**Articulated tracked robot chassis: product brief**

**Who and why**
- Customers are small robot builders, university labs and school workshops. They add their own controller, battery and sensors.
- They need a bare driving base that copes with door sills, steps and rough ground, where small wheeled bases get stuck.

**What it must do**
- Carry 1 kg of equipment. The mounting points must not move against each other on rough ground.
- Climb a 70 mm step, and drive off it, with the load aboard and a grip of 0.5 or better.
- Climb a 25° ramp continuously.
- Run at 0.5 m/s or more on a level floor, on 9 V.
- Turn on the spot.

**Limits**
- Length at most 440 mm and width at most 240 mm, in every position.
- Mass at most 1,400 g, without the customer's equipment.
- Used indoors and in dry yards, with dust and grit. No wading.

**Must fit**
- A standard hobby servo: body 40 x 20 mm, screw holes 49.5 x 10 mm apart.
- The customer's controller, with a separate keyed connection for each drive.

**Service**
- A track or a drive motor can be replaced with hand tools, without taking the frame apart.

**Volume and cost**
- 1,000 a year.
- Factory cost at most €160, for a trade price near €250.

**Who makes it**
- A sheet-metal and light-assembly shop. There is money for at most five small dedicated moulds or dies.
- Assembly is by hand, with ordinary keys and a bench press.

# The design

**What the step asks for**

I allow 1.5 kg for the chassis while I size it. With 1 kg aboard the weight is 24.5 N. A 25° ramp takes 24.5 × sin 25° = 10.4 N, and I add 5 N for drag in the tracks. The step is harder. The front of a track climbs an edge easily only when its front axle is above that edge, and a 70 mm axle height makes a tall, heavy machine. So the nose has to rise when it meets the step.

Two long rigid tracks are the cheapest layout. They bridge the step's edge, balance on it and then drop, and on rough ground they stand on a few points. A chassis of two halves with a hinge in the middle follows the ground, but the customer's equipment then sits on two plates that move against each other. I choose one rigid frame with a short two-track bogie pivoting under each end.

A motor to lift each bogie is tempting. Raising half the weight at the nose takes 12.3 N × 79.5 mm = 0.98 N m, eight times the rated torque of the drive motors I have in mind. That is too much mass and money, so the pitch is passive.

**Bogie geometry**

The pivots stand 90 mm either side of the middle. Each bogie has road wheels 26 mm before and behind its pivot, so they share the load. The sprocket is 79.5 mm outward. With the track flat, its axle is 44.5 mm above the floor. The inner wheel's axle is at 29.5 mm, and the sprocket lies 105.5 mm further out and 15 mm higher. At 20° nose up its axle therefore reaches 29.5 + 105.5 sin 20° + 15 cos 20° = 80 mm. At 10° it would reach only 63 mm, below the step's edge. The upper stop is at 20°, and the full swing is 65°, so that the trailing bogie can fold down and follow.

The motors overhang the middle wheels. Two motors and two sprockets weigh 2.8 N, 53.5 mm beyond that axle: 0.15 N m. The bare frame and the inner wheels hold back about 0.05, so springs must supply about 0.1 N m. Two light extension springs give 2.5 N each at a 26 mm lever, 0.13 N m. Much stiffer ones would lift the middle wheels. The price is that the noses droop when somebody picks the robot up.

**Tracks and drives**

A moulded track of our own would use up tooling money, so I buy standard 1/16 model tank track: 42 mm wide, 8.1 mm pitch, 47 links. Twenty teeth give a pitch radius of 25.9 mm. Each track has its own 33 mm gearmotor, rated 0.12 N m, with 240 rpm free speed at 9 V. The ramp needs 15.4 N × 25.9 mm / 4 = 0.10 N m from each. On the level, 5 N of drag slows the motors to about 221 rpm, which is 0.60 m/s.

Turning on the spot drags the tracks sideways. If I treat each as a point under its pivot, 90 mm along and 83.5 mm across, it needs 0.73 of the available grip as drive force. That is 9 N at a grip of 0.5, or 14 N with the drag, against 18.5 N rated.

The motors lie back to back between plates 102 mm apart, with 12 mm between their rear bearing bosses. A 21 mm shaft cannot be drawn back through its plate in that room, so each plate has a slot through which the shaft leaves sideways. The sprocket's middle is 32.5 mm from the motor's face, carried only by the gearbox's bushes. They are the part I trust least in a hard nose landing, and I still need the maker's limit for side load to set against it.

Sprocket halves are die-cast aluminium, bored for the cap. Zinc would weigh about 2.4 times as much. Both halves come from one die: four dogs with 45° flanks centre them on each other. A turned 6061 hub stops on the shaft's end, which sets the track's line.

Each road wheel is two identical ABS discs, so one mould supplies all sixteen. A rubber tyre sits behind a flange on each disc, and the track's guide horns run between the tyres. Each wheel turns on two 684 ball bearings, clamped by an M4 screw against a 7075 post. The inner axle sits in a slot with 3 mm of travel, which sets the slack without a separate tensioner.

**Frame, pivots and stops**

Two 6061 rails, 228 x 14 x 5 mm, join the two ends. Standing loaded, they carry 24.5 N × 180 / 4 = 1.1 N m between them, about 3 MPa. Two decks of 2 mm 5052 sheet are screwed on top. Their side flanges reach down to the pivots, so no separate brackets are needed. Laser and brake suit 1,000 a year and need no dies of their own. The rear deck has the servo opening. Two skid plates, 40 mm above the floor with the tracks flat, slide over an edge that passes between the bogies.

A bogie's side plates are 4 mm 6061, tied together by a 4 mm bent tray. I estimate 260 N on one track in a bad landing. At 30.5 mm from the plate that bends the tray with 7.9 N m, or 175 MPa across its slots. 5052-H32 yields near 190, and 3 mm sheet would see 311. A margin of 8% on a guessed load doesn't show that the tray holds: the load has to be worked out properly, and the slots narrowed if it comes out higher.

Each pivot is a stainless sleeve pressed into the deck's flange, and a bought plastic bush in the side plate turns on it. The upper stop is the post that also anchors the spring. I estimate up to 1,000 N on it when the robot drives off the step. With a 4 mm lever over a 3.5 mm foot radius, that is 1,140 N of pull and 1,000 N of shear on a 4.2 mm² neck, about 500 MPa. Free-cutting steel would yield, so this post is 42CrMo4, hardened to 34 HRC. There is no rubber buffer, so the plate's edge will bruise where it hits. The blow also bends the rails at the inner deck screws, where a tapped hole leaves 2 mm of the 5 mm width, and the post's 4 N m goes into the flange's 2 mm sheet. I haven't worked out either stress yet; whichever part yields must be made thicker.

**Leads, assembly and service**

Each motor's two leads run over the tray, past the pivot in a slack bow, to a keyed XT30 connector inside the left rail. The customer's controller is soldered to the four sockets.

The decks get their nuts and sleeves on the press, then go on the rails with the skid plates. Side plates follow with their motors, then trays and springs. Sprockets and wheels are built on the bench and fitted whole. Then the tracks go on, each closed by its final pin, and the leads are plugged in last. To change a motor, I open the track, pull the sprocket, unplug the leads and free them from their clips, take out three screws, slide the motor 4 mm inward until its boss is free, and move it out sideways, with its shaft passing through the slot.

**Against the brief**

- Length: met, at most 397 mm of the 440 over the track's cleats at any bogie angle. Width: met, 210 mm of the 240 over the pin heads.
- Mass: missed. Frame 275, bogies 710, tracks 220, sprockets 168 and road wheels 128 g make 1,500 g, 100 g over. Thinner trays and plates would save part of it, but they are what a landing loads. Before release, either the buyer accepts 1,500 g, which the sums above already allow for, or 100 g must come out of the chassis and the landing loads be worked out again. The model doesn't have that saving yet: it is still the 1,500 g chassis.
- 1 kg on fixed mounting points: met; both decks are screwed to the same rails.
- 70 mm step, up: to be tested. I expect about 80 mm at a grip of 0.5, but only about 40 mm at 0.4.
- 70 mm step, down: not shown. The landing sums left open above come first; then it is to be tested, watching the stops and the sheet that holds them, the pivots, the trays, the axle posts, the rails and the gearbox bushes.
- 25° ramp: to be tested. With equal shares each motor gives 0.10 of its 0.12 N m, but the lower pair must give more if the lightly loaded upper tracks slip. How much more depends on the grip and the height of the load, and has to be calculated against the 0.12.
- Speed: met by calculation, 0.60 m/s with 5 N of drag, where 0.5 is asked.
- Turning on the spot: met by calculation at a grip of 0.5. Above a grip of about 0.75, with the drag, it passes the rated torque.
- Dust and grit: to be tested. Only the bearings have shields.
- Servo: met, a 41 x 20.5 mm opening with holes at 49.5 x 10. Separate keyed connections: met, four.
- Service: met by the layout.
- Tooling: met, with four tools of the five allowed: wheel disc, tyre, sprocket half and hub cap.
- Cost: not costed, so the €160 isn't shown. Bought track and motors, passive pitch and repeated parts serve it, but parts, tools and assembly hours must be priced before the design is released.

design.py (build123d, millimetres) builds the pieces and their assembly, and ends with product, the parts list, where each made piece names the folder of its shop programs. Its other words: bodies: what moves as one, the first standing still; joins: how the copies of a body hold; joints: a tree, each at 0 in the pose drawn; lifted: off the floor for this move; stops: copies that meet at the end of a range; couples: gears, screws, belts and cables; springs: their two ends; cables: drawn only; order: each copy with the way it comes from, and how far; show: about six seconds of the product at work; carries: the load of its use; yearly: how many are made in a year; spec: the ratings, loads, sizes and flows of such a product; drives: what moves each axis; tools: tool points with their payload; tolerances: datums, sizes and fits that matter, by piece. Part 1 of 2:

FILE: design.py
"""Articulated four-track robot chassis: a ladder frame on two sprung bogies, each with two driven tracks."""
import math

from build123d import *


# Frame: x from the middle (the front is at -x), y from the centre line, z from the top of the decks.
SHEET, BEND_R = 2, 2
M3_HOLE, SMALL_HOLE = 3.4, 2.5
M3_CORE, M4_CORE, DRILL_POINT = 2.5, 3.3, 0.3  # tap drills; length of a drill's point for each mm of its diameter
RAIL_L, RAIL_H, RAIL_T, RAIL_Y, RAIL_EDGE = 228, 14, 5, 40, 0.5
RAIL_OUT, RAIL_Z = RAIL_Y + RAIL_T, -SHEET - RAIL_H / 2
DECK_SCREW_X, DECK_SCREW_Y, DECK_THREAD = (64, 103), RAIL_Y + RAIL_T / 2, 8
FLANGE_Y = RAIL_OUT + BEND_R  # inner face of a deck's flange
FLANGE_OUT, FLANGE_TOP = FLANGE_Y + SHEET, -SHEET - BEND_R
FLANGE_X, FLANGE_LOW, FLANGE_KNEE = (53.5, 114), -23, 77
FLANGE_WINDOW_X, FLANGE_WINDOW_Y, FLANGE_WINDOW_Z = (77, 96), RAIL_OUT - 1, -11
FLANGE_SMALL_HOLES = ((57, -19.5), (67.5, -11.5))
DECK_SLOT_L, DECK_SLOT_W, DECK_SLOT_Y = 40, 10, 23
DECK_SMALL_D, DECK_SMALL_Y, DECK_LARGE_D, DECK_LARGE_Y = 3, 8.5, 4, (18, 33)
DECK_END_Y, DECK_WINDOW_W = 41, 18
FRONT_END, FRONT_NOSE, FRONT_NOTCH, FRONT_NOTCH_Y = 123, 127, 60, 8
FRONT_SLOT_X, FRONT_SMALL_X, FRONT_LARGE_X, FRONT_WINDOW_L = 83, (75.5, 95), 117.5, 12
REAR_START, REAR_SHOULDER, REAR_END, REAR_NOSE = 49.5, 121, 138, 141
REAR_TONGUE_X, REAR_TONGUE_Y = 22, 20
REAR_SLOT_X, REAR_SMALL_X, REAR_LARGE_X, REAR_WINDOW_L = 99, (93, 111), 132.5, 10
REAR_OVAL_X, REAR_OVAL_L, REAR_OVAL_W = 64, 11, 8
SERVO_X, SERVO_L, SERVO_W, SERVO_HOLES = 54.5, 41, 20.5, (49.5, 10)  # opening and M3 holes for a standard 40 x 20 hobby servo
SKID_SCREW_X = (-34.5, 12)
SKID_X, SKID_FOOT_X, SKID_BEND_Z, SKID_FOOT_Y = (-46, 49.5), (-34, 29), -35.5, 34
SKID_EAR_Z, SKID_DIP_Z, SKID_TAIL_Z, SKID_TAIL_LOW = -4.5, -15, -10, -29
SKID_SLOT_W, SKID_SLOTS = 7, (((-12, -25), 31, 0), ((24.5, -24.8), 22, 20))
SKID_FOOT_HOLES_X, SKID_FOOT_HOLE_Y = (-16, 11), 38.5

# Bogie: u outward along the line of the road wheels and v upward, both from the pivot.
PIVOT_X, PIVOT_Z, LUG_R = 90, -30, 7
NOSE_UP, SWING = 20, 65  # on the upper stop; travel to the lower stop, which lets the trailing bogie fold up a riser
LEVEL_SWING = 36  # the sprocket comes down to a level floor
END_PLAY, PLATE_GAP = 0.3, 2  # outside each plate, for the scatter of the bent deck and tray; between plate and flange
PLATE_T, PLATE_Y = 4, FLANGE_OUT + PLATE_GAP
PLATE_OUT = PLATE_Y + PLATE_T
PLATE_TOP, PLATE_LOW, PLATE_NOTCH, PLATE_NOSE = 11, -28, -2, 97
PLATE_BACK, PLATE_TAIL = -16, -36  # the tail is stepped down, and meets the lower stop at the end of the swing
WHEEL_U, WHEEL_V = 26, -20
TAKE_UP = (-1, 2)  # the inner axle is clamped in a slot, which sets the track's slack
SHAFT_SLOT_W, SHAFT_SLOT_ANGLE = 6.6, -45  # a gearmotor leaves the plate sideways through this slot
DRIVE_U, DRIVE_V = 79.5, -5
ANCHOR_U, EAR_U, EAR_V = 25.5, 67, 8.5
HEAD_D = 5.5  # of an M3 cap screw, and of the round stops
STOP_X, STOP_Z, STOP_SPACER_L, STOP_SPACER_BORE = 70, -18, 2.5, 3.2  # the spacer brings the screw's head across the plate's edge
PLATE_WINDOWS = (((7, -16), 20, 12), ((46.5, -20.5), 26, 7))  # middle, length, height
TRAY_U, TRAY_FLOOR, TRAY_TOP, TRAY_SCREW_U, TRAY_SCREW_V = (33, 61), -17, -2.5, (39, 55), -7.5  # the middle axle's nut goes in past the inner edge
TRAY_SLOT_L, TRAY_SLOT_W, TRAY_SLOT_Y = 24, 11, 22
TRAY_T, TRAY_BEND_R = PLATE_T, 5  # it holds the plates upright against 260 N on a track
CLINCH_D = 4.2  # shank of an M3 self-clinching nut
BUSH_D, BUSH_BORE, BUSH_L, BUSH_FLANGE, BUSH_FLANGE_T = 8, 6, 4, 12, 1  # flanged plain bush 6 x 8 x 4
WASHER_T = 0.5  # plain washer M3
SLEEVE_D, SLEEVE_L, SLEEVE_EDGE = BUSH_BORE - 0.04, PLATE_OUT + BUSH_FLANGE_T + END_PLAY - FLANGE_OUT, 0.15
SLEEVE_COLLAR_D, SLEEVE_COLLAR_T = 12, PLATE_GAP - 2 * END_PLAY  # bears on the deck's flange
PIVOT_HOLE = 6  # H7
SPIGOT_D, SPIGOT_L, SPIGOT_EDGE = PIVOT_HOLE + 0.04, SHEET - 0.1, 0.3  # pressed into the flange

# Extension spring, 0.165 N/mm: 1.2 N on the upper stop, 2.5 with the track flat, 5.9 on the lower stop. Its open hooks are 5 long, and keep the coil off the posts.
# With the track flat a pair gives 0.13 N m; it takes 0.1 to hold the motors up, and 0.5 would lift the middle wheels.
SPRING_D, SPRING_WIRE, SPRING_COILS, SPRING_FREE = 4.6, 0.5, 56, 39  # wire, coils and free length
# Spring posts: z from the foot. A hook lies in the groove under the head.
FOOT_D, FOOT_T, NECK_D, GROOVE_W, POST_HEAD_H, POST_HEAD_EDGE = 7, 0.8, 3, 3, 2.8, 0.3  # foot and groove
POST_KEY, POST_KEY_HOLE, POST_KEY_DEPTH, POST_KEY_DRILLED = 2.5, 2.55, 1.5, 1.8
RELIEF_D, RELIEF_W, THREAD_EDGE = 2.3, 1.3, 0.35  # of the M3 thread
ANCHOR_REACH, ANCHOR_THREAD = PLATE_OUT - FLANGE_OUT, 3.6  # the anchor's body is the upper stop, across the whole plate
EAR_REACH, EAR_THREAD = 3, 4.5
LOOP_REACH = (NECK_D + SPRING_WIRE) / 2

# Gearmotor, 33 mm, with a 6 mm D shaft
MOTOR_D, GEARBOX_L, CAN_L, END_CAP_L, SHAFT_OFFSET = 33, 19, 22.5, 1.5, 5
BOSS_D, BOSS_H, MOTOR_PCD, MOTOR_THREAD = 12, 4, 26, 3.5  # its screws may enter 3
SHAFT_D, SHAFT_FLAT, SHAFT_L, SHAFT_FLAT_L = 6, 5.4, 21, 12
TAG_R, TAG_L, TAG_PAD = 12, 4, (10, 3, 1.5)  # solder tags, each on a raised pad of the end cap
CAN_SEAM, CAN_NOTCH = 2, (3, 1.5)  # the can's rolled seam, from its end; the notches where it is staked to the cap
MOTOR_L = GEARBOX_L + CAN_L + END_CAP_L
MOTOR_HOLES = [(MOTOR_PCD / 2 * math.cos(a), MOTOR_PCD / 2 * math.sin(a) - SHAFT_OFFSET) for a in map(math.radians, (30, 150, 270))]
MOTOR_RPM, MOTOR_RATED, MOTOR_STALL = 240, 0.12, 0.41

# Standard 1/16 model tank track: a link has x along the track from its first pin, y across and z toward the ground.
TRACK_Y, TRACK_W, PITCH, LINKS = 83.5, 42, 8.1, 47
KNUCKLE_R, KNUCKLE_PLAY, PIN_D = 1.6, 0.2, 1
FIRST_KNUCKLES, SECOND_KNUCKLES = ((5.2, 9.8), (15.2, TRACK_W / 2)), ((-5, 5), (10, 15))
WEB_HALF, WEB_WAIST = 18, 4.5
GROUSER_X, GROUSER_W, GROUSER_H = KNUCKLE_R + KNUCKLE_PLAY, 1.5, 2.9
HORN_Y, HORN_L, HORN_W, HORN_H = 10.9, 3, 2, 4.5
STUD_L = GROUSER_X + GROUSER_W + KNUCKLE_R
PIN_HEAD_D, PIN_HEAD_H = 2, 0.5

# Sprocket and road wheel: z outward from the middle of the track.
TEETH, SPOKES, TIP_R, GAP_R, FLANK = 20, 10, 27.75, 1.85, 25  # for 1/16 tank track of 8.1 pitch
PITCH_R = PITCH / 2 / math.sin(math.pi / TEETH)
RING_Z, RING_T, RING_R, LIP_R, LIP_Z = 18.5, 2, 18, 19.5, 17.5
SPOKE_W, RIVET_R, RIVET_D = 2, 22, 1.4
CUP_R, CUP_BORE, CUP_EDGE, CUP_Z, FLOOR_Z, FLOOR_T = 10.5, 18, 0.3, 16, 13.5, 2
PRY_W, PRY_H = 5, 1.2  # two opposite notches in the cup's rim, to lift the cap
TUBE_D, TUBE_BORE, CAST_DRAFT = 14.6, 11.8, 3
TUBE_DOGS, TUBE_DOG_H, TUBE_DOG_FLANK = 4, 1.2, 45  # the halves bear on these flanks, which centre and clock them without play
CAP_H, CAP_WALL, CAP_BOLT_R, CAP_BOLTS = 3.4, 1.2, 6, 6
CAP_SKIRT, CAP_SKIRT_D = 2.2, CUP_BORE + 0.05  # h7, a light press in the sprocket's H7 cup, made before the sprocket goes on its motor
HUB_D, HUB_Y, SHANK_D, SHANK_FLATS, SHANK_PLAY = 14, PLATE_OUT + 1.5, 10, 8, 0.2
HUB_EDGE, SHANK_EDGE = 0.3, 0.3
HUB_COLLAR = TRACK_Y - FLOOR_Z - HUB_Y
HUB_L, HUB_THREAD = HUB_COLLAR + 2 * FLOOR_Z - 0.5, 11  # short of the washer, so that the screw clamps the halves
HUB_BORE_L = PLATE_Y + SHAFT_L - HUB_Y  # the bore's floor stops on the shaft's end, and so sets the track's line
SET_SCREW_Z, SET_SCREW_L, SET_SCREW_TURNS = 5, 4, (90, 0)  # the first bears on the shaft's flat; a key passes beside the track
WHEEL_D, RIM_R, TYRE_Z, TYRE_W, WALL = 50, 20.7, 12.5, 5, 1.3
TYRE_SEAT_R, RIM_FLANGE_T, TYRE_GRIP = 19.7, 1, 0.4  # stretched on by 2%, behind a flange that takes the horns' push
TYRE_D = 49.5  # as moulded; on its seat it grows to the wheel's 50
PAD_R, PAD_Z, WHEEL_BOLT_R, WHEEL_BOLTS = 9, 12.5, 6.5, 6
BEARING_BORE, BEARING_D, BEARING_W, INNER_RING_D, BEARING_Z = 4, 9, 4, 5.6, 5  # ball bearing 684
DISC_HUB_D, DISC_BORE, DOGS, DOG_H, DOG_PLAY = 12, 7.6, 3, 1.5, 0.12
SEAT_R, RIBS, RIB_R, RIB_CRUSH = BEARING_D / 2 + 0.06, 6, 0.5, 0.04  # crush ribs centre the bearing
SHOULDER_Z = BEARING_Z - 0.15  # the spacer, not the discs, takes the axle's clamp
AXLE_HOLE, COLLAR_T, SPACER_EDGE, POST_D, POST_NOSE, POST_EDGE = 4.1, 2, 0.1, 8.5, 4.5, 0.3
AXLE_NUT_D, AXLE_NUT_L, AXLE_NUT_THREAD, AXLE_NUT_HEAD, AXLE_NUT_HEAD_T = 6, 10, 7.5, 12, 1.5  # sleeve nut M4 x 10, whose flat head passes the deck's flange
AXLE_NUT_HOLE, AXLE_SLOT_W = AXLE_NUT_D + 0.1, AXLE_NUT_D + 0.3
POST_FOOT_D, POST_FOOT_T, POST_PILOT = 12, 2.5, AXLE_NUT_L - PLATE_T + 0.5  # the foot spans the slot, and the nut's sleeve pilots it
POST_L = TRACK_Y - BEARING_Z - BEARING_W - PLATE_OUT

# Each motor's leads end in an XT30 plug, whose socket is clipped to the left rail under the nearest deck
XT30_W, XT30_T, XT30_PITCH, XT30_KEY, XT30_WALL, XT30_PIN = 10.2, 5.2, 5, 1.5, 0.8, 2
SOCKET_X, SOCKET_L, SOCKET_NOSE, PLUG_L, SOLDER_CUP_D, SOLDER_CUP_L = 62, 5, 5.5, 10.5, 2.4, 2.5
CLIP_L, CLIP_WALL, CLIP_GAP, CLIP_MOUTH = 10, 1, 5, 1  # a lead snaps in through the mouth
GRIP_X, GRIP_Z = 93, -8  # the rear leads' P-clip, whose blue screw lies in the flange's window
GRIP_D, GRIP_W, GRIP_T, GRIP_REACH, GRIP_END = 4, 10, 1.2, 10, 14
LEAD_D = 1.3


def on_frame(u, v, tilt=NOSE_UP):
    """x and z of a point of the rear bogie."""
    point = Vector(u, v).rotate(Axis.Z, tilt)
    return PIVOT_X + point.X, PIVOT_Z + point.Y


ANCHOR_X, ANCHOR_Z = on_frame(ANCHOR_U, PLATE_TOP + HEAD_D / 2)  # the spring's post is the upper stop
PLATE_STEP = Vector(STOP_X - PIVOT_X, STOP_Z - PIVOT_Z).rotate(Axis.Z, SWING - NOSE_UP).Y - HEAD_D / 2  # meets the lower stop
RAIL_TAPPED = [(x, RAIL_Z) for x in SKID_SCREW_X]
UP, DOWN = (Align.CENTER, Align.CENTER, Align.MIN), (Align.CENTER, Align.CENTER, Align.MAX)


def halve(test, low, high):
    """The value between low and high at which test turns true."""
    for _ in range(28):
        low, high = (low, (low + high) / 2) if test((low + high) / 2) else ((low + high) / 2, high)
    return high


def track_pins(sag_r):
    """Pins, as u + vj, one pitch apart round sprocket and wheels; the upper run hangs in an arc of radius sag_r."""
    wheel_r = math.hypot(WHEEL_D / 2 + KNUCKLE_R, PITCH / 2)
    drive, middle, inner = complex(DRIVE_U, DRIVE_V), complex(WHEEL_U, WHEEL_V), complex(-WHEEL_U, WHEEL_V)
    way = lambda a: complex(math.cos(a), math.sin(a))
    angle = lambda p: math.atan2(p.imag, p.real)
    a, b, span = sag_r + PITCH_R, sag_r + wheel_r, abs(drive - inner)
    sag = inner + b * way(angle(drive - inner) + math.acos((b * b + span * span - a * a) / (2 * b * span)))
    ramp = angle(drive - middle) - math.acos((wheel_r - PITCH_R) / abs(drive - middle))
    arc = lambda c, r, start, end: (abs(end - start) * r, lambda t: c + r * way(start + (end - start) * t))
    line = lambda p, q: (abs(q - p), lambda t: p + (q - p) * t)
    runs = [arc(drive, PITCH_R, 0, angle(sag - drive)), arc(sag, sag_r, angle(drive - sag), angle(inner - sag)),
            arc(inner, wheel_r, angle(sag - inner), 1.5 * math.pi), line(inner - wheel_r * 1j, middle - wheel_r * 1j),
            arc(middle, wheel_r, -math.pi / 2, ramp), line(middle + wheel_r * way(ramp), drive + PITCH_R * way(ramp)),
            arc(drive, PITCH_R, ramp, math.pi)]

    def at(s):
        for length, point in runs:
            if s <= length:
                return point(s / length)
            s -= length

    s, pins = 0, [at(0)]
    for _ in range(LINKS):
        s = halve(lambda t: abs(at(t) - pins[-1]) > PITCH, s, s + 1.2 * PITCH)
        pins.append(at(s))
    return pins


PINS = track_pins(halve(lambda r: track_pins(r)[-1].imag > DRIVE_V, 100, 2000))[:-1]
LINK_PLACES = [Pos(p.real, 0, p.imag) * Rot(0, -math.degrees(math.atan2((q - p).imag, (q - p).real)), 0) for p, q in zip(PINS, PINS[-1:] + PINS)]
STUD_MIDDLE = LINK_PLACES[0] * Pos(STUD_L / 2 - KNUCKLE_R, 0, 0)
SPROCKET_TURN = math.degrees(math.atan2(STUD_MIDDLE.position.Z - DRIVE_V, STUD_MIDDLE.position.X - DRIVE_U)) + 180 / TEETH
GROUSER_TIPS = [(place * Pos(GROUSER_X + GROUSER_W * k, 0, GROUSER_H)).position for place in LINK_PLACES for k in (0.1, 0.9)]
DECK_Z = -min(on_frame(tip.X, tip.Z)[1] for tip in GROUSER_TIPS)  # height of the decks above the floor


# ---------------------------------------------------------------- frame

def turned(*points):
    """A body of revolution about z from its section's corners (r, z), or (r, z, radius) where they are rounded."""
    with BuildPart() as part:
        with BuildSketch(Plane.XZ) as section:
            Polygon(*[point[:2] for point in points], align=None)
            for r, z, radius in [point for point in points if len(point) == 3]:
                fillet(section.vertices().sort_by_distance((r, z))[0], radius)
        revolve(axis=Axis.Z)
    return part.part


def blind_hole(d, depth):
    return turned((0, 0), (0, -depth - DRILL_POINT * d), (d / 2, -depth), (d / 2, 0))


def make_rail():
    with BuildPart() as rail:
        with Locations((0, 0, RAIL_Z)):
            Box(RAIL_L, RAIL_T, RAIL_H)
        chamfer(rail.edges().filter_by(Axis.X).group_by(Axis.Z)[-1], RAIL_EDGE)
        with Locations(*[(end * x, 0, -SHEET) for x in DECK_SCREW_X for end in (-1, 1)]):
            add(blind_hole(M3_CORE, DECK_THREAD + 2), mode=Mode.SUBTRACT)
            Hole(1.5, DECK_THREAD)  # M3
        with Locations(Plane.XZ):
            with Locations(*RAIL_TAPPED):
                Hole(1.5)  # M3
            with Locations((GRIP_X, GRIP_Z)):
                Hole(M3_HOLE / 2)
    return rail.part


def both_sides(half):
    """An outline that is symmetric about the x axis, from its points at positive y."""
    return half + [(x, -y) for x, y in reversed(half)]


def deck_top(outline, slot_x, small_x, large_x, window_l):
    with BuildSketch() as top:
        Polygon(*reversed(both_sides(outline)), align=None)
        fillet([v for v in top.vertices() if not (round(v.X, 1) in FLANGE_X and abs(v.Y) > DECK_END_Y + 1)], 1.5)
        with Locations(*both_sides([(slot_x, DECK_SLOT_Y)])):
            RectangleRounded(DECK_SLOT_L, DECK_SLOT_W, 3.5, mode=Mode.SUBTRACT)
        with Locations((large_x, 0)):
            RectangleRounded(window_l, DECK_WINDOW_W, 4, mode=Mode.SUBTRACT)
        with Locations(*both_sides([(x, DECK_SMALL_Y) for x in small_x])):
            Circle(DECK_SMALL_D / 2, mode=Mode.SUBTRACT)
        with Locations(*both_sides([(large_x, y) for y in DECK_LARGE_Y])):
            Circle(DECK_LARGE_D / 2, mode=Mode.SUBTRACT)
    return top.sketch


def front_top():
    start, end = FLANGE_X
    outline = [(FRONT_NOTCH, FRONT_NOTCH_Y), (start, FRONT_NOTCH_Y), (start, RAIL_OUT), (end, RAIL_OUT), (end, DECK_END_Y),
               (FRONT_END, DECK_END_Y), (FRONT_END, 28), (FRONT_NOSE, 12)]
    return deck_top(outline, FRONT_SLOT_X, FRONT_SMALL_X, FRONT_LARGE_X, FRONT_WINDOW_L)


def rear_top():
    outline = [(REAR_TONGUE_X, 10), (REAR_TONGUE_X + 4, REAR_TONGUE_Y), (REAR_START - 4, REAR_TONGUE_Y), (REAR_START, REAR_TONGUE_Y + 4),
               (REAR_START, RAIL_OUT), (REAR_SHOULDER, RAIL_OUT), (REAR_SHOULDER, DECK_END_Y), (REAR_END, DECK_END_Y), (REAR_END, 28), (REAR_NOSE, 12)]
    with BuildSketch() as top:
        add(deck_top(outline, REAR_SLOT_X, REAR_SMALL_X, REAR_LARGE_X, REAR_WINDOW_L))
        with Locations(*both_sides([(REAR_OVAL_X, DECK_SLOT_Y)])):
            SlotOverall(REAR_OVAL_L, REAR_OVAL_W, mode=Mode.SUBTRACT)
        with Locations((SERVO_X, 0)):
            RectangleRounded(SERVO_L, SERVO_W, 1, mode=Mode.SUBTRACT)
            with GridLocations(*SERVO_HOLES, 2, 2):
                Circle(M3_HOLE / 2, mode=Mode.SUBTRACT)
    return top.sketch


def deck_flange():
    """A deck's side flange, in x and z, with the lug for the pivot."""
    start, end = FLANGE_X
    with BuildSketch() as flange:
        Polygon((start, FLANGE_TOP), (start, FLANGE_LOW), (FLANGE_KNEE, FLANGE_LOW), (PIVOT_X - LUG_R, PIVOT_Z - LUG_R),
                (PIVOT_X + LUG_R, PIVOT_Z - LUG_R), (end, ANCHOR_Z - 6), (end, FLANGE_TOP), align=None)
        fillet(flange.vertices().group_by(Axis.Y)[0], LUG_R - 1)
        fillet(flange.vertices().filter_by_position(Axis.Y, FLANGE_LOW - 1, ANCHOR_Z), 3)
        with Locations(*FLANGE_SMALL_HOLES):
            Circle(SMALL_HOLE / 2, mode=Mode.SUBTRACT)
    return flange.sketch


def bend_section(y, z, quadrant, t=SHEET, radius=BEND_R):
    """Section of a right-angled bend about the point y, z; quadrant: the signs of y and z in which it lies."""
    with BuildSketch() as section:
        with Locations((y, z)):
            Circle(radius + t)
            Circle(radius, mode=Mode.SUBTRACT)
            Rectangle(4 * t, 4 * t, align=[Align.MIN if q > 0 else Align.MAX for q in quadrant], mode=Mode.INTERSECT)
    return section.sketch


def deck(top):
    start, end = FLANGE_X
    with BuildPart() as part:
        extrude(top, -SHEET, dir=(0, 0, 1))
        for side in (-1, 1):
            extrude(Plane.YZ.offset(start) * bend_section(side * RAIL_OUT, FLANGE_TOP, (side, 1)), end - start, dir=(1, 0, 0))
            extrude(Plane.XZ.offset(-side * FLANGE_Y) * deck_flange(), SHEET, dir=(0, side, 0))
            with Locations((sum(FLANGE_WINDOW_X) / 2, side * (FLANGE_WINDOW_Y + 5), 0)):
                Box(FLANGE_WINDOW_X[1] - FLANGE_WINDOW_X[0], 10, -FLANGE_WINDOW_Z, align=DOWN, mode=Mode.SUBTRACT)
        with Locations(*both_sides([(x, DECK_SCREW_Y) for x in DECK_SCREW_X])):
            Hole(M3_HOLE / 2, SHEET)
        with Locations(Plane.XZ):
            with Locations((STOP_X, STOP_Z), (ANCHOR_X, ANCHOR_Z)):
                Hole(CLINCH_D / 2)
            with Locations((PIVOT_X, PIVOT_Z)):
                Hole(PIVOT_HOLE / 2)
    return part.part


def make_front_deck():
    return deck(front_top())


def make_rear_deck():
    return deck(rear_top())


def skid_web():
    """The upright part of a skid plate, in x and z."""
    (start, end), (first, second) = SKID_X, SKID_SCREW_X
    with BuildSketch() as web:
        Polygon((SKID_FOOT_X[0], SKID_BEND_Z), (SKID_FOOT_X[1], SKID_BEND_Z), (end, SKID_TAIL_LOW), (end, SKID_TAIL_Z),
                (second + 7, SKID_TAIL_Z), (second + 5, SKID_EAR_Z), (second - 6, SKID_EAR_Z), (second - 8, SKID_DIP_Z),
                (first + 7.5, SKID_DIP_Z), (first + 6, SKID_EAR_Z), (start + 4, SKID_EAR_Z), (start, -12), (start, -21),
                (start + 5, SKID_BEND_Z + 2), align=None)
        fillet(web.vertices().filter_by_position(Axis.Y, SKID_BEND_Z + 0.5, 0), 2)
        for middle, length, slope in SKID_SLOTS:
            with Locations(middle):
                RectangleRounded(length, SKID_SLOT_W, 1.5, rotation=slope, mode=Mode.SUBTRACT)
        with Locations(*[(x, RAIL_Z) for x in SKID_SCREW_X]):
            Circle(M3_HOLE / 2, mode=Mode.SUBTRACT)
    return web.sketch


def skid_foot():
    """The foot of the right skid plate, in x and y."""
    with BuildSketch() as foot:
        with Locations((SKID_FOOT_X[0], SKID_FOOT_Y)):
            Rectangle(SKID_FOOT_X[1] - SKID_FOOT_X[0], RAIL_OUT - BEND_R - SKID_FOOT_Y, align=Align.MIN)
        fillet(foot.vertices().group_by(Axis.Y)[0], 2)
    return foot.sketch


def make_right_skid_plate():
    with BuildPart() as skid:
        extrude(Plane.XZ.offset(-RAIL_OUT) * skid_web(), SHEET, dir=(0, 1, 0))
        extrude(Plane.YZ.offset(SKID_FOOT_X[0]) * bend_section(RAIL_OUT - BEND_R, SKID_BEND_Z, (1, -1)), SKID_FOOT_X[1] - SKID_FOOT_X[0], dir=(1, 0, 0))
        extrude(Plane.XY.offset(SKID_BEND_Z - BEND_R) * skid_foot(), SHEET, dir=(0, 0, -1))
        with Locations(*[(x, SKID_FOOT_HOLE_Y) for x in SKID_FOOT_HOLES_X]):
            Hole(DECK_SMALL_D / 2)
    return skid.part


def make_left_skid_plate():
    with BuildPart() as skid:
        add(make_right_skid_plate())
        mirror(about=Plane.XZ, mode=Mode.REPLACE)
    return skid.part


# ---------------------------------------------------------------- bogie

def plate_outline():
    """A bogie plate as the laser cuts it, in u and v."""
    corners = [((PLATE_TAIL, PLATE_LOW), 8), ((PLATE_NOSE, PLATE_LOW), 17), ((PLATE_NOSE, -7), 8), ((DRIVE_U + 10, EAR_V + 1), 3),
               ((EAR_U - 4.5, EAR_V + 4.5), 4), ((EAR_U - 4.5, PLATE_NOTCH), 2), ((WHEEL_U + 7, PLATE_NOTCH), 3), ((WHEEL_U + 2, PLATE_TOP), 1),
               ((-5.5, PLATE_TOP), 1), ((PLATE_BACK, 2), 5), ((PLATE_BACK, PLATE_STEP), 2), ((PLATE_TAIL, PLATE_STEP), 8)]
    with BuildSketch() as outline:
        Polygon(*[point for point, _ in corners], align=None)
        for point, radius in corners:
            fillet(outline.vertices().sort_by_distance(point)[0], radius)
        for middle, length, height in PLATE_WINDOWS:
            with Locations(middle):
                RectangleRounded(length, height, 3, mode=Mode.SUBTRACT)
        with Locations((DRIVE_U, DRIVE_V)):
            Circle(BOSS_D / 2 + 0.15, mode=Mode.SUBTRACT)
            Rectangle(MOTOR_D, SHAFT_SLOT_W, rotation=SHAFT_SLOT_ANGLE, align=(Align.MIN, Align.CENTER), mode=Mode.SUBTRACT)
        with Locations((-WHEEL_U - sum(TAKE_UP) / 2, WHEEL_V)):
            SlotCenterToCenter(TAKE_UP[1] - TAKE_UP[0], AXLE_SLOT_W, mode=Mode.SUBTRACT)
    return outline.sketch


PLATE_M3_HOLES = [(DRIVE_U + u, DRIVE_V + v) for u, v in MOTOR_HOLES] + [(u, TRAY_SCREW_V) for u in TRAY_SCREW_U]
AXLES = [(-WHEEL_U, WHEEL_V), (WHEEL_U, WHEEL_V)]


def make_bogie_plate():
    with BuildPart() as plate:
        extrude(plate_outline(), PLATE_T / 2, both=True)
        Hole(BUSH_D / 2)  # H7, for the bush
        with Locations(*PLATE_M3_HOLES):
            Hole(M3_HOLE / 2)
        with Locations(AXLES[1]):
            Hole(AXLE_NUT_HOLE / 2)
        with Locations((EAR_U, EAR_V)):
            Hole(1.5)  # M3
    return plate.part


TRAY_EDGE, TRAY_BEND_V = PLATE_Y - TRAY_T - TRAY_BEND_R, TRAY_FLOOR + TRAY_BEND_R  # the middle of a bend


def tray_floor():
    with BuildSketch() as floor:
        with Locations((sum(TRAY_U) / 2, 0)):
            Rectangle(TRAY_U[1] - TRAY_U[0], 2 * TRAY_EDGE)
            with GridLocations(0, 2 * TRAY_SLOT_Y, 1, 2):
                SlotOverall(TRAY_SLOT_L, TRAY_SLOT_W, rotation=90, mode=Mode.SUBTRACT)
    return floor.sketch


def tray_flange():
    with BuildSketch() as flange:
        with Locations((TRAY_U[0], TRAY_BEND_V)):
            Rectangle(TRAY_U[1] - TRAY_U[0], TRAY_TOP - TRAY_BEND_V, align=Align.MIN)
        fillet(flange.vertices().group_by(Axis.Y)[-1], 3)
    return flange.sketch


def make_cross_tray():
    with BuildPart() as tray:
        extrude(Plane.XY.offset(TRAY_FLOOR) * tray_floor(), TRAY_T, dir=(0, 0, -1))
        for side in (-1, 1):
            section = bend_section(side * TRAY_EDGE, TRAY_BEND_V, (side, -1), TRAY_T, TRAY_BEND_R)
            extrude(Plane.YZ.offset(TRAY_U[0]) * section, TRAY_U[1] - TRAY_U[0], dir=(1, 0, 0))
            extrude(Plane.XZ.offset(-side * PLATE_Y) * tray_flange(), TRAY_T, dir=(0, -side, 0))
        with Locations(*[Plane.XZ * Pos(u, TRAY_SCREW_V) for u in TRAY_SCREW_U]):
            Hole(CLINCH_D / 2)
    return tray.part


def ring(bore, outside, length, edge=0):
    with BuildPart() as part:
        Cylinder(outside / 2, length, align=UP)
        if edge:
            chamfer(part.edges().filter_by(GeomType.CIRCLE), edge)
        Hole(bore / 2)
    return part.part


def make_pivot_sleeve():
    """Its collar lies on the deck's flange at z = 0, and the bush turns on its long end."""
    with BuildPart() as sleeve:
        Cylinder(SLEEVE_D / 2, SLEEVE_L, align=UP)
        chamfer(sleeve.edges().group_by(Axis.Z)[-1], SLEEVE_EDGE)
        Cylinder(SLEEVE_COLLAR_D / 2, SLEEVE_COLLAR_T, align=UP)
        Cylinder(SPIGOT_D / 2, SPIGOT_L, align=DOWN)
        chamfer(sleeve.edges().group_by(Axis.Z)[0], SPIGOT_EDGE)
        Hole(AXLE_HOLE / 2)
    return sleeve.part


def make_stop_spacer():
    with BuildPart() as spacer:
        Cylinder(FOOT_D / 2, FOOT_T, align=UP)
        Cylinder(HEAD_D / 2, STOP_SPACER_L, align=UP)
        Hole(STOP_SPACER_BORE / 2)
    return spacer.part


def spring_post(reach, thread):
    """An M3 stud that seats on its foot, with a groove for the spring's hook at reach and a socket head."""
    top = reach + GROOVE_W + POST_HEAD_H
    with BuildPart() as post:
        Cylinder(FOOT_D / 2, FOOT_T, align=UP)
        Cylinder(HEAD_D / 2, top, align=UP)
        chamfer(post.edges().group_by(Axis.Z)[-1], POST_HEAD_EDGE)
        Cylinder(1.5, thread, align=DOWN)  # M3
        chamfer(post.edges().group_by(Axis.Z)[0], THREAD_EDGE)
        for z, root, width in ((reach, NECK_D, GROOVE_W), (-RELIEF_W, RELIEF_D, RELIEF_W)):
            with Locations((0, 0, z)):
                add(ring(root, FOOT_D + 1, width), mode=Mode.SUBTRACT)
        with Locations((0, 0, top)):
            add(blind_hole(POST_KEY_HOLE, POST_KEY_DRILLED), mode=Mode.SUBTRACT)
        with BuildSketch(Plane.XY.offset(top)):
            RegularPolygon(POST_KEY / 2, 6, major_radius=False)
        extrude(amount=-POST_KEY_DEPTH, mode=Mode.SUBTRACT)
    return post.part


def make_anchor_post():
    return spring_post(ANCHOR_REACH, ANCHOR_THREAD)


def make_ear_post():
    return spring_post(EAR_REACH, EAR_THREAD)


def make_bearing_spacer():
    return ring(AXLE_HOLE, INNER_RING_D, 2 * BEARING_Z, SPACER_EDGE)


def make_bearing_collar():
    return ring(AXLE_HOLE, INNER_RING_D, COLLAR_T)


POST_OUTLINE = [(INNER_RING_D / 2 - SPACER_EDGE, POST_L), (INNER_RING_D / 2, POST_L - SPACER_EDGE), (INNER_RING_D / 2, POST_L - POST_NOSE),
                (POST_D / 2, POST_L - POST_NOSE - (POST_D - INNER_RING_D) / 2), (POST_D / 2, POST_FOOT_T), (POST_FOOT_D / 2 - POST_EDGE, POST_FOOT_T),
                (POST_FOOT_D / 2, POST_FOOT_T - POST_EDGE)]


def make_axle_post():
    """Its nose bears on the bearing's inner ring only."""
    with BuildPart() as post:
        add(turned((AXLE_HOLE / 2, POST_L), *POST_OUTLINE, (POST_FOOT_D / 2, POST_EDGE), (POST_FOOT_D / 2 - POST_EDGE, 0), (AXLE_HOLE / 2, 0)))
        add(blind_hole(AXLE_NUT_HOLE, POST_PILOT), rotation=(180, 0, 0), mode=Mode.SUBTRACT)
        Cone(AXLE_NUT_HOLE / 2 + POST_EDGE, AXLE_NUT_HOLE / 2, POST_EDGE, align=UP, mode=Mode.SUBTRACT)
    return post.part


def make_bogie_spring():
    return ring(SPRING_D - 2 * SPRING_WIRE, SPRING_D, SPRING_FITTED)


# ---------------------------------------------------------------- sprocket

def make_sprocket_hub():
    with BuildPart() as hub:
        Cylinder(HUB_D / 2, HUB_COLLAR, align=UP)
        chamfer(hub.edges().filter_by(GeomType.CIRCLE), HUB_EDGE)
        Cylinder(SHANK_D / 2, HUB_L, align=UP)
        chamfer(hub.edges().group_by(Axis.Z)[-1], SHANK_EDGE)
        with Locations(*[(0, side * (SHANK_FLATS / 2 + 2), HUB_COLLAR) for side in (-1, 1)]):
            Box(HUB_D, 4, HUB_L, align=UP, mode=Mode.SUBTRACT)
        Cylinder(SHAFT_D / 2, HUB_BORE_L, align=UP, mode=Mode.SUBTRACT)  # H7, for the motor's 6 mm shaft
        Cone(SHAFT_D / 2 + HUB_EDGE, SHAFT_D / 2, HUB_EDGE, align=UP, mode=Mode.SUBTRACT)
        with Locations((0, 0, HUB_L)):
            Hole(2, HUB_THREAD)  # M4
            add(blind_hole(M4_CORE, HUB_THREAD + 2.5), mode=Mode.SUBTRACT)
        for turn in SET_SCREW_TURNS:
            with Locations(Rot(0, 0, turn) * Pos(HUB_D / 2, 0, SET_SCREW_Z) * Rot(0, 90, 0)):
                Hole(1.5, HUB_D / 2)  # M3
    return hub.part


def toothed_ring():
    """The sprocket's outline, a tooth on +x. Each gap is a flat root between two arcs, and cradles the stud of a link."""
    seat = math.hypot(math.sqrt(PITCH_R ** 2 - PITCH ** 2 / 4), PITCH / 2 - STUD_L / 2 + KNUCKLE_R)
    half, lean = STUD_L / 2 + 0.35, math.tan(math.radians(FLANK))
    side = half - GAP_R + GAP_R / math.cos(math.radians(FLANK))
    with BuildSketch() as gap:
        Polygon((seat - GAP_R, -side + GAP_R * lean), (seat + 4, -side - 4 * lean), (seat + 4, side + 4 * lean), (seat - GAP_R, side - GAP_R * lean), align=None)
        fillet(gap.vertices().group_by(Axis.X)[0], GAP_R)
    with BuildSketch() as teeth:
        Circle(TIP_R)
        with PolarLocations(0, TEETH, 180 / TEETH):
            add(gap.sketch, mode=Mode.SUBTRACT)
    return teeth.sketch


def spoke_window(grow):
    """The opening between two spokes, larger by grow all round."""
    half, slope = SPOKE_W / 2 - grow, math.pi / SPOKES
    apex = half / math.sin(slope)
    with BuildSketch() as window:
        Circle(RING_R + grow)
        Circle(CUP_R + 0.2 - grow, mode=Mode.SUBTRACT)
        Polygon((apex, 0), (apex + TIP_R, -TIP_R * math.tan(slope)), (apex + TIP_R, TIP_R * math.tan(slope)), align=None, mode=Mode.INTERSECT)
        fillet(window.vertices(), 0.8 + grow)
    return window.sketch


FLOOR_LOW, RING_FACE = FLOOR_Z - FLOOR_T, RING_Z + RING_T
SPROCKET_BORE = [(0, FLOOR_LOW), (TUBE_BORE / 2 - 0.6, FLOOR_LOW, 0.8), (TUBE_BORE / 2, -TUBE_DOG_H)]
SPROCKET_BACK = [(TUBE_D / 2, -TUBE_DOG_H), (TUBE_D / 2 + 0.35, FLOOR_LOW, 1), (CUP_R - 0.3, FLOOR_LOW), (RING_R + 0.5, LIP_Z), (LIP_R, LIP_Z), (LIP_R + 0.4, RING_Z)]


def shank_core():
    """The flatted hole for the hub's shank, which widens toward the tube."""
    with BuildPart() as core:
        with BuildSketch(Plane.XY.offset(FLOOR_LOW - 1)):
            Circle((SHANK_D + SHANK_PLAY) / 2 + (FLOOR_T + 1) * math.tan(math.radians(CAST_DRAFT)))
            Rectangle(2 * SHANK_D, SHANK_FLATS + SHANK_PLAY + 2 * (FLOOR_T + 1) * math.tan(math.radians(CAST_DRAFT)), mode=Mode.INTERSECT)
        extrude(amount=FLOOR_T + 1.3, taper=CAST_DRAFT)
    return core.part


def pry_notches():
    with BuildPart() as notches:
        with BuildSketch(Plane.XY.offset(CUP_Z + 0.2)):
            with PolarLocations(CUP_R - 1, 2, 180 / SPOKES):
                Rectangle(3.5, PRY_W)
        extrude(amount=-PRY_H - 0.2, taper=CAST_DRAFT)
    return notches.part


def tube_gap():
    """The gap between two dogs of a sprocket half. Its flanks cross z = 0 on radii, so that a like half, turned over, fills it."""
    half = math.pi / TUBE_DOGS / 2
    spread = TUBE_DOG_H * math.tan(math.radians(TUBE_DOG_FLANK)) / math.cos(half)
    with BuildPart() as gap:
        with BuildSketch(Plane.XY.offset(-TUBE_DOG_H)):
            Polygon(*reversed(both_sides([(r, r * math.tan(half) + spread) for r in (2, TUBE_D)])), align=None, rotation=90 / TUBE_DOGS)
        extrude(amount=2 * TUBE_DOG_H + 0.15, taper=TUBE_DOG_FLANK)
    return gap.part


def make_sprocket_half():
    face = [(LIP_R + 0.4, RING_FACE), (LIP_R + 0.1, RING_FACE + 0.4), (RING_R + 0.4, RING_FACE + 0.4), (CUP_R + 0.3, CUP_Z - 1), (CUP_R + 0.1, CUP_Z),
            (CUP_BORE / 2 + CUP_EDGE, CUP_Z), (CUP_BORE / 2, CUP_Z - CUP_EDGE), (CUP_BORE / 2, FLOOR_Z, CUP_EDGE), (0, FLOOR_Z)]
    with BuildPart() as half:
        extrude(Plane.XY.offset(RING_Z) * toothed_ring(), RING_T, taper=CAST_DRAFT)
        Hole(LIP_R)
        add(turned(*SPROCKET_BORE, *SPROCKET_BACK, *face))
        window = loft([Plane.XY.offset(FLOOR_LOW - 1) * spoke_window(0), Plane.XY.offset(RING_FACE + 1) * spoke_window(0.35)], ruled=True, mode=Mode.PRIVATE)
        with PolarLocations(0, SPOKES, 180 / SPOKES):
            add(window, mode=Mode.SUBTRACT)
        add(shank_core(), mode=Mode.SUBTRACT)
        with PolarLocations(0, TUBE_DOGS):
            add(tube_gap(), mode=Mode.SUBTRACT)
        add(pry_notches(), mode=Mode.SUBTRACT)
        with Locations((0, 0, RING_FACE)):
            with PolarLocations(RIVET_R, TEETH):
                Cone(RIVET_D / 2, RIVET_D / 2 - 0.2, 0.4, align=UP)
    return half.part


def make_hub_cap():
    """z from the flange that seats on the sprocket's cup."""
    skirt = CAP_SKIRT_D / 2
    with BuildPart() as cap:
        with BuildSketch(Plane.XZ) as section:
            with BuildLine():
                Polyline((skirt - CAP_WALL - 0.1, 0.3), (skirt - CAP_WALL, -CAP_SKIRT), (skirt - CUP_EDGE, -CAP_SKIRT), (skirt, CUP_EDGE - CAP_SKIRT), (skirt, 0), (CUP_R - 0.2, 0), (CUP_R - 0.25, 1))
                TangentArc((0, CAP_H), (CUP_R - 0.25, 1), tangent=(1, 0))
                Line((0, CAP_H), (0, CAP_H - CAP_WALL))
                TangentArc((0, CAP_H - CAP_WALL), (skirt - CAP_WALL - 0.1, 0.3), tangent=(1, 0))
            make_face()
            fillet(section.vertices().sort_by_distance((skirt - CAP_WALL, 0.3))[0], 1)
        revolve(axis=Axis.Z)
        with Locations((0, 0, CAP_H - 1.3)):
            with PolarLocations(CAP_BOLT_R, CAP_BOLTS):
                Cone(1, 0.8, 1.4, align=UP)
        with Locations((0, 0, CAP_H - 0.3)):
            Cone(1.4, 1.1, 0.9, align=UP)
    return cap.part


# ---------------------------------------------------------------- road wheel

TYRE_FACE, DISC_PARTING = TYRE_Z + TYRE_W, TYRE_Z + TYRE_W - RIM_FLANGE_T
DISH_Z, RIM_IN = PAD_Z - 0.4, TYRE_SEAT_R - 1.1
DISC_BACK = [(DISC_BORE / 2, SHOULDER_Z), (DISC_BORE / 2 + 0.1, -DOG_H), (DISC_HUB_D / 2 - 0.2, -DOG_H), (DISC_HUB_D / 2, DISH_Z - WALL, 0.6), (PAD_R + 0.3, DISH_Z - WALL),
             (RIM_IN - 0.1, TYRE_FACE - WALL - 1, 0.4), (RIM_IN, TYRE_Z), (TYRE_SEAT_R - 0.05, TYRE_Z), (TYRE_SEAT_R + 0.05, DISC_PARTING, 0.3), (RIM_R, DISC_PARTING)]


def make_wheel_disc():
    bearing_top = BEARING_Z + BEARING_W
    face = [(RIM_R - 0.05, TYRE_FACE), (RIM_R - 0.8, TYRE_FACE), (RIM_R - WALL, TYRE_FACE - 0.7), (PAD_R + 0.2, DISH_Z), (PAD_R, PAD_Z),
            (SEAT_R + 0.3, PAD_Z), (SEAT_R + 0.2, bearing_top + 0.3), (SEAT_R + 0.04, bearing_top - 0.3), (SEAT_R, SHOULDER_Z)]
    rib = turned((0, SHOULDER_Z - 0.1), (RIB_R, SHOULDER_Z - 0.1), (RIB_R, bearing_top - 0.6), (RIB_R / 2, bearing_top + 0.4), (0, bearing_top + 0.4))
    with BuildPart() as disc:
        add(turned(*DISC_BACK, *face))
        with PolarLocations(BEARING_D / 2 - RIB_CRUSH + RIB_R, RIBS, 180 / RIBS):
            add(rib)
        extrude(Plane.XY.offset(-DOG_H) * dog_gaps(), 2 * DOG_H + 0.05, taper=1.5, mode=Mode.SUBTRACT)
        with Locations((0, 0, PAD_Z)):
            with PolarLocations(WHEEL_BOLT_R, WHEEL_BOLTS):
                Cone(0.8, 0.65, 0.7, align=UP)
    return disc.part


def dog_gaps():
    """The gaps between the dogs by which two discs lock into each other, hub to hub."""
    reach, slope = DISC_HUB_D / 2 + 2, math.tan(math.pi / DOGS / 2)
    with BuildSketch() as gaps:
        with PolarLocations(0, DOGS, 90 / DOGS):
            Polygon(*reversed(both_sides([(r, r * slope + DOG_PLAY) for r in (2, reach)])), align=None)
    return gaps.sketch


def make_tyre():
    """As moulded, before it is stretched on to its disc."""
    bore, recess, tread = TYRE_SEAT_R - TYRE_GRIP, RIM_R - TYRE_GRIP, TYRE_D / 2
    with BuildPart() as tyre:
        with BuildSketch(Plane.XZ) as section:
            Polygon((bore + 0.05, TYRE_Z), (tread, TYRE_Z), (tread, TYRE_FACE), (recess, TYRE_FACE), (recess - 0.05, DISC_PARTING), (bore - 0.05, DISC_PARTING), align=None)
            fillet(section.vertices().group_by(Axis.X)[-1], 0.8)
            with Locations(((tread + RIM_R) / 2, TYRE_FACE + 0.2)):
                Circle(0.55, mode=Mode.SUBTRACT)
        revolve(axis=Axis.Z)
    return tyre.part


# ---------------------------------------------------------------- bought parts

def lanes(spans):
    """Spans across the track, with their mirror images."""
    return sorted({*spans, *[(-b, -a) for a, b in spans]})


def track_link():
    """One link with the pin in its first knuckles."""
    with BuildSketch() as web:
        with Locations((GROUSER_X, -KNUCKLE_R)):
            Rectangle(WEB_WAIST - GROUSER_X, KNUCKLE_R, align=Align.MIN)
    with BuildSketch() as shoe:
        with Locations((GROUSER_X, -KNUCKLE_R)):
            Rectangle(PITCH - 2 * GROUSER_X, KNUCKLE_R, align=Align.MIN)
    with BuildSketch() as grouser:
        Polygon((GROUSER_X, 0), (GROUSER_X + GROUSER_W, 0), (GROUSER_X + 0.9 * GROUSER_W, GROUSER_H), (GROUSER_X + 0.1 * GROUSER_W, GROUSER_H), align=None)
    with BuildSketch() as stud:
        with Locations((STUD_L / 2 - KNUCKLE_R, 0)):
            SlotOverall(STUD_L, 2 * KNUCKLE_R)
    knuckles = []
    for x, root in ((0, GROUSER_X + 0.5), (PITCH, WEB_WAIST - 0.5)):
        with BuildSketch() as knuckle:
            with Locations((x, 0)):
                Circle(KNUCKLE_R)
            with Locations(((x + root) / 2, -KNUCKLE_R)):
                Rectangle(abs(x - root), KNUCKLE_R, align=(Align.CENTER, Align.MIN))
        knuckles.append(knuckle.sketch)
    parts = [(web.sketch, [(-WEB_HALF, WEB_HALF)]), (shoe.sketch, [(SECOND_KNUCKLES[-1][0], WEB_HALF)]), (grouser.sketch, [(-TRACK_W / 2, TRACK_W / 2)]),
             (stud.sketch, [(WEB_HALF, TRACK_W / 2)]), (knuckles[0], FIRST_KNUCKLES), (knuckles[1], SECOND_KNUCKLES)]
    with BuildPart() as link:
        for section, spans in parts:
            for start, end in lanes(spans):
                extrude(Plane.XZ.offset(-start) * section, end - start, dir=(0, 1, 0))
        for side in (-1, 1):
            with BuildSketch(Plane.XY.offset(-KNUCKLE_R)):
                with Locations((PITCH / 2, side * (HORN_Y + 0.2))):
                    Rectangle(HORN_L, HORN_W)
            with BuildSketch(Plane.XY.offset(-KNUCKLE_R - HORN_H)):
                with Locations((PITCH / 2, side * HORN_Y)):
                    Rectangle(HORN_L / 2, HORN_W / 2 + 0.2)
            loft()
        with Locations(Plane.XZ):
            Cylinder(PIN_D / 2, TRACK_W)
            with Locations((0, 0, TRACK_W / 2)):
                Cylinder(PIN_HEAD_D / 2, PIN_HEAD_H, align=UP)
    return link.part


def make_track():
    """The links, closed round sprocket and wheels."""
    link = track_link()
    with BuildPart() as track:
        with Locations(*LINK_PLACES):
            add(link)
    return track.part


def make_gearbox():
    """Its face lies on z = 0, and the shaft turns about z."""
    with BuildPart() as box:
        with Locations((0, -SHAFT_OFFSET, 0)):
            Cylinder(MOTOR_D / 2, GEARBOX_L, align=DOWN)
        chamfer(box.edges().filter_by(GeomType.CIRCLE), 0.4)
        Cylinder(BOSS_D / 2, BOSS_H, align=UP)
        chamfer(box.edges().group_by(Axis.Z)[-1], 0.5)
        with Locations((0, 0, BOSS_H)):
            Hole(SHAFT_D / 2 + 0.03, 2 * BOSS_H + 4)
        with Locations(*MOTOR_HOLES):
            Hole(1.5, MOTOR_THREAD)  # M3
    return box.part


def make_motor_can():
    with BuildPart() as can:
        with Locations((0, -SHAFT_OFFSET, -GEARBOX_L)):
            Cylinder(MOTOR_D / 2, CAN_L, align=DOWN)
        fillet(can.edges().group_by(Axis.Z)[-1], 1.5)
        with Locations((0, -SHAFT_OFFSET, -GEARBOX_L - CAN_L + CAN_SEAM)):
            add(ring(MOTOR_D - 0.6, MOTOR_D + 1, 0.6), mode=Mode.SUBTRACT)
        with Locations((0, -SHAFT_OFFSET, -GEARBOX_L - CAN_L)):
            with PolarLocations(MOTOR_D / 2, 4, 45):
                Box(1.2, *CAN_NOTCH, align=UP, mode=Mode.SUBTRACT)
    return can.part


def make_motor_end_cap():
    with BuildPart() as cap:
        with Locations((0, -SHAFT_OFFSET, -GEARBOX_L - CAN_L)):
            Cylinder(MOTOR_D / 2 - 0.8, END_CAP_L, align=DOWN)
            Cylinder(4.5, END_CAP_L + 2, align=DOWN)  # rear bearing
            with GridLocations(0, 2 * TAG_R, 1, 2):
                Box(*TAG_PAD[:2], END_CAP_L + TAG_PAD[2], align=DOWN)
                Box(3, 0.5, END_CAP_L + TAG_L, align=DOWN)  # solder tags
    return cap.part


def make_motor_shaft():
    with BuildPart() as shaft:
        with Locations((0, 0, SHAFT_L)):
            Cylinder(SHAFT_D / 2, SHAFT_L + BOSS_H + 3.9, align=DOWN)
        chamfer(shaft.edges().group_by(Axis.Z)[-1], 0.4)
        with Locations((0, SHAFT_FLAT, SHAFT_L)):
            Box(SHAFT_D, SHAFT_D, SHAFT_FLAT_L, align=DOWN, mode=Mode.SUBTRACT)
    return shaft.part


def make_pivot_bush():
    """The flange's underside lies on z = 0."""
    tip = BUSH_FLANGE_T - BUSH_L
    return turned((BUSH_BORE / 2 + 0.3, tip), (BUSH_D / 2 - 0.3, tip), (BUSH_D / 2, tip + 0.5), (BUSH_D / 2, 0), (BUSH_FLANGE / 2, 0),
                  (BUSH_FLANGE / 2, BUSH_FLANGE_T), (BUSH_BORE / 2, BUSH_FLANGE_T), (BUSH_BORE / 2, tip + 0.3))


def make_inner_ring():
    return ring(BEARING_BORE, INNER_RING_D, BEARING_W)

def make_outer_ring():
    inner, shield, outer = INNER_RING_D / 2 + 0.05, BEARING_D / 2 - 0.7, BEARING_D / 2
    return turned((inner, 0.3), (shield, 0.3), (shield, 0), (outer, 0), (outer, BEARING_W), (shield, BEARING_W), (shield, BEARING_W - 0.3), (inner, BEARING_W - 0.3))


def screw(d, length, head_d, head_h, key, crown):
    """A socket screw; the head bears on z = 0."""
    with BuildPart() as part:
        Cylinder(head_d / 2, head_h, align=UP)
        fillet(part.edges().group_by(Axis.Z)[-1], crown)
        Cylinder(d / 2, length, align=DOWN)
        chamfer(part.edges().group_by(Axis.Z)[0], 0.12 * d)
        with BuildSketch(Plane.XY.offset(head_h)):
            RegularPolygon(key / 2, 6, major_radius=False)
        extrude(amount=-0.55 * head_h, mode=Mode.SUBTRACT)
    return part.part


def cap_screw(d, length):
    return screw(d, length, *{3: (HEAD_D, 3, 2.5), 4: (7, 4, 3)}[d], d / 10)


def button_screw(d, length):
    return screw(d, length, *{3: (5.7, 1.65, 2, 1.4), 4: (7.6, 2.2, 2.5, 1.9)}[d])


def make_set_screw():
    with BuildPart() as part:
        Cylinder(1.5, SET_SCREW_L, align=DOWN)
        chamfer(part.edges().group_by(Axis.Z)[0], 0.4)
        with BuildSketch():
            RegularPolygon(0.75, 6, major_radius=False)
        extrude(amount=-1.5, mode=Mode.SUBTRACT)
    return part.part


def nut(d, flats, height):
    with BuildPart() as part:
        with BuildSketch():
            RegularPolygon(flats / 2, 6, major_radius=False)
        extrude(amount=height)
        Hole(d / 2)
    return part.part


def make_clinch_nut():
    return turned((1.5, -0.9), (CLINCH_D / 2, -0.9), (CLINCH_D / 2, 0), (3.15, 0), (3.15, 1.5), (1.5, 1.5))


def make_flange_nut():
    """M4."""
    with BuildPart() as part:
        add(nut(4, 7, 4.6))
        add(turned((2, 0), (5, 0), (5, 0.8), (3.5, 1.5), (2, 1.5)))
    return part.part


def make_sleeve_nut():
    """The head's underside lies on z = 0, and the sleeve points to -z."""
    with BuildPart() as part:
        Cylinder(AXLE_NUT_HEAD / 2, AXLE_NUT_HEAD_T, align=UP)
        fillet(part.edges().group_by(Axis.Z)[-1], 0.6 * AXLE_NUT_HEAD_T)
        Cylinder(AXLE_NUT_D / 2, AXLE_NUT_L, align=DOWN)
        chamfer(part.edges().group_by(Axis.Z)[0], 0.3)
        with Locations((0, 0, -AXLE_NUT_L)):
            Cylinder(2, AXLE_NUT_THREAD, align=UP, mode=Mode.SUBTRACT)  # M4
        with BuildSketch(Plane.XY.offset(AXLE_NUT_HEAD_T)):
            RegularPolygon(1.5, 6, major_radius=False)
        extrude(amount=-3, mode=Mode.SUBTRACT)
    return part.part


def xt30_section(inset=0):
    """The outline of an XT30 connector; two bevelled corners key it."""
    with BuildSketch() as section:
        Rectangle(XT30_W - 2 * inset, XT30_T - 2 * inset)
        chamfer(section.vertices().group_by(Axis.X)[0], XT30_KEY - 0.6 * inset)
    return section.sketch


def make_socket():
    """The plug meets it at z = 0. The controller's wires go into the solder cups at its back."""
    with BuildPart() as socket:
        extrude(xt30_section(), -SOCKET_L)
        extrude(xt30_section(XT30_WALL), SOCKET_NOSE)
        with GridLocations(XT30_PITCH, 0, 2, 1):
            Cylinder(XT30_PIN / 2, SOCKET_NOSE, align=UP, mode=Mode.SUBTRACT)
            with Locations((0, 0, -SOCKET_L - SOLDER_CUP_L)):
                add(ring(SOLDER_CUP_D - 0.6, SOLDER_CUP_D, SOLDER_CUP_L))
    return socket.part


def make_plug():
    with BuildPart() as plug:
        extrude(xt30_section(), PLUG_L)
        extrude(xt30_section(XT30_WALL - 0.05), SOCKET_NOSE + 0.2, mode=Mode.SUBTRACT)
        with GridLocations(XT30_PITCH, 0, 2, 1):
            with Locations((0, 0, 0.5)):
                Cylinder(XT30_PIN / 2, SOCKET_NOSE, align=UP)
            with Locations((0, 0, PLUG_L)):
                add(ring(SOLDER_CUP_D - 0.6, SOLDER_CUP_D, SOLDER_CUP_L))
    return plug.part


def open_clip(wide, high, mouth):
    """Two hooked jaws on an adhesive base, which lies on z = 0. What it holds runs along x, and is pushed in through the mouth."""
    with BuildPart() as clip:
        Box(CLIP_L, max(CLIP_L, wide + 2 * CLIP_WALL), CLIP_WALL, align=UP)
        Box(CLIP_L / 2, wide + 2 * CLIP_WALL, high + 2 * CLIP_WALL, align=UP)
        with Locations((0, 0, CLIP_WALL)):
            Box(CLIP_L, wide, high, align=UP, mode=Mode.SUBTRACT)
            Box(CLIP_L, mouth, high + CLIP_WALL, align=UP, mode=Mode.SUBTRACT)
    return clip.part


def make_cable_clip():
    return open_clip(CLIP_GAP, CLIP_GAP, CLIP_MOUTH)


def make_socket_clip():
    return open_clip(XT30_W, 2 * XT30_T, XT30_W - 1.5)


def make_p_clip():
    """Its lower leg lies on z = 0, the leads run along x, and the screw is at +y. Drawn shut"""
    with BuildPart() as clip:
        with BuildSketch(Plane.YZ):
            Rectangle(GRIP_END, 2 * GRIP_T, align=Align.MIN)
            with Locations((0, GRIP_D / 2 + GRIP_T)):
                Circle(GRIP_D / 2 + GRIP_T)
                Circle(GRIP_D / 2, mode=Mode.SUBTRACT)
        extrude(amount=GRIP_W / 2, both=True)
        fillet(clip.edges().filter_by(Axis.Z).group_by(Axis.Y)[-1], 0.4 * GRIP_W)
        with Locations((0, GRIP_REACH)):
            Hole(M3_HOLE / 2)
    return clip.part


# ---------------------------------------------------------------- places

FRAME = Pos(0, 0, DECK_Z)
ENDS = {"front": FRAME * Rot(0, 0, 180), "rear": FRAME}
BOGIES = {end: place * Pos(PIVOT_X, 0, PIVOT_Z) * Rot(0, -NOSE_UP, 0) for end, place in ENDS.items()}
CORNERS = [("front", 1), ("front", -1), ("rear", -1), ("rear", 1)]  # left and right at each end; the side is that of the end's own y
CORNER_NAMES = ["front left", "front right", "rear left", "rear right"]
FLIP = Rot(180, 0, 0)
ANCHOR_HOOK_Y, EAR_HOOK_Y = FLANGE_OUT + ANCHOR_REACH + GROOVE_W / 2, PLATE_Y - EAR_REACH - GROOVE_W / 2
SPRING_FITTED = math.dist((ANCHOR_U, ANCHOR_HOOK_Y, PLATE_TOP + HEAD_D / 2), (EAR_U, EAR_HOOK_Y, EAR_V)) + 2 * LOOP_REACH


def across(base, side, x, y, z, turn=0):
    """A place on one side, whose z points outward and whose y points up; turn: from x toward z."""
    return base * Pos(x, side * y, z) * Rot(0, -turn, 0) * Rot(0, 0, 90 + 90 * side) * Rot(90, 0, 0)


def at_flanges(x, y, z, turn=0):
    return [across(ENDS[end], side, x, y, z, turn) for end, side in CORNERS]


def at_plates(points, y, turn=0):
    return [across(BOGIES[end], side, u, y, v, turn) for end, side in CORNERS for u, v in points]


def on_left_rail(x, z):
    """A place on the inside of the left rail, whose z points inward and whose y points up."""
    return across(FRAME, 1, x, -RAIL_Y, z)


def spring_ends(end, side):
    anchor, ear = across(ENDS[end], side, ANCHOR_X, ANCHOR_HOOK_Y, ANCHOR_Z).position, across(BOGIES[end], side, EAR_U, EAR_HOOK_Y, EAR_V).position
    reach = (ear - anchor).normalized() * LOOP_REACH
    return anchor - reach, ear + reach


MOTORS = at_plates([(DRIVE_U, DRIVE_V)], PLATE_Y)
HUBS = at_plates([(DRIVE_U, DRIVE_V)], HUB_Y, SPROCKET_TURN)
SPROCKETS = at_plates([(DRIVE_U, DRIVE_V)], TRACK_Y, SPROCKET_TURN)
WHEELS = at_plates(AXLES, TRACK_Y)
DISCS = [wheel * turn for wheel in WHEELS for turn in (FLIP, Rot())]
TRACKS = [BOGIES[end] * Pos(0, side * TRACK_Y, 0) for end, side in CORNERS]
SOCKET_CLIPS = [on_left_rail(way * (SOCKET_X - SOCKET_L / 2), RAIL_Z) for way in (-1, 1)]
CONNECTORS = [on_left_rail(way * SOCKET_X, RAIL_Z) * Pos(0, 0, CLIP_WALL + (layer + 0.5) * XT30_T) * Rot(0, -90 * way, 90) for way in (-1, 1) for layer in range(2)]
RAIL_CLIP, P_CLIP = on_left_rail(-GRIP_X, RAIL_Z - 2), on_left_rail(GRIP_X, GRIP_Z - GRIP_REACH)
TRAY_CLIPS = [bogie * Pos(sum(TRAY_U) / 2, 0, TRAY_FLOOR) for bogie in BOGIES.values()]

if __name__ == "__main__":
    rail, plate, tray, sleeve, bush, spring = make_rail(), make_bogie_plate(), make_cross_tray(), make_pivot_sleeve(), make_pivot_bush(), make_bogie_spring()
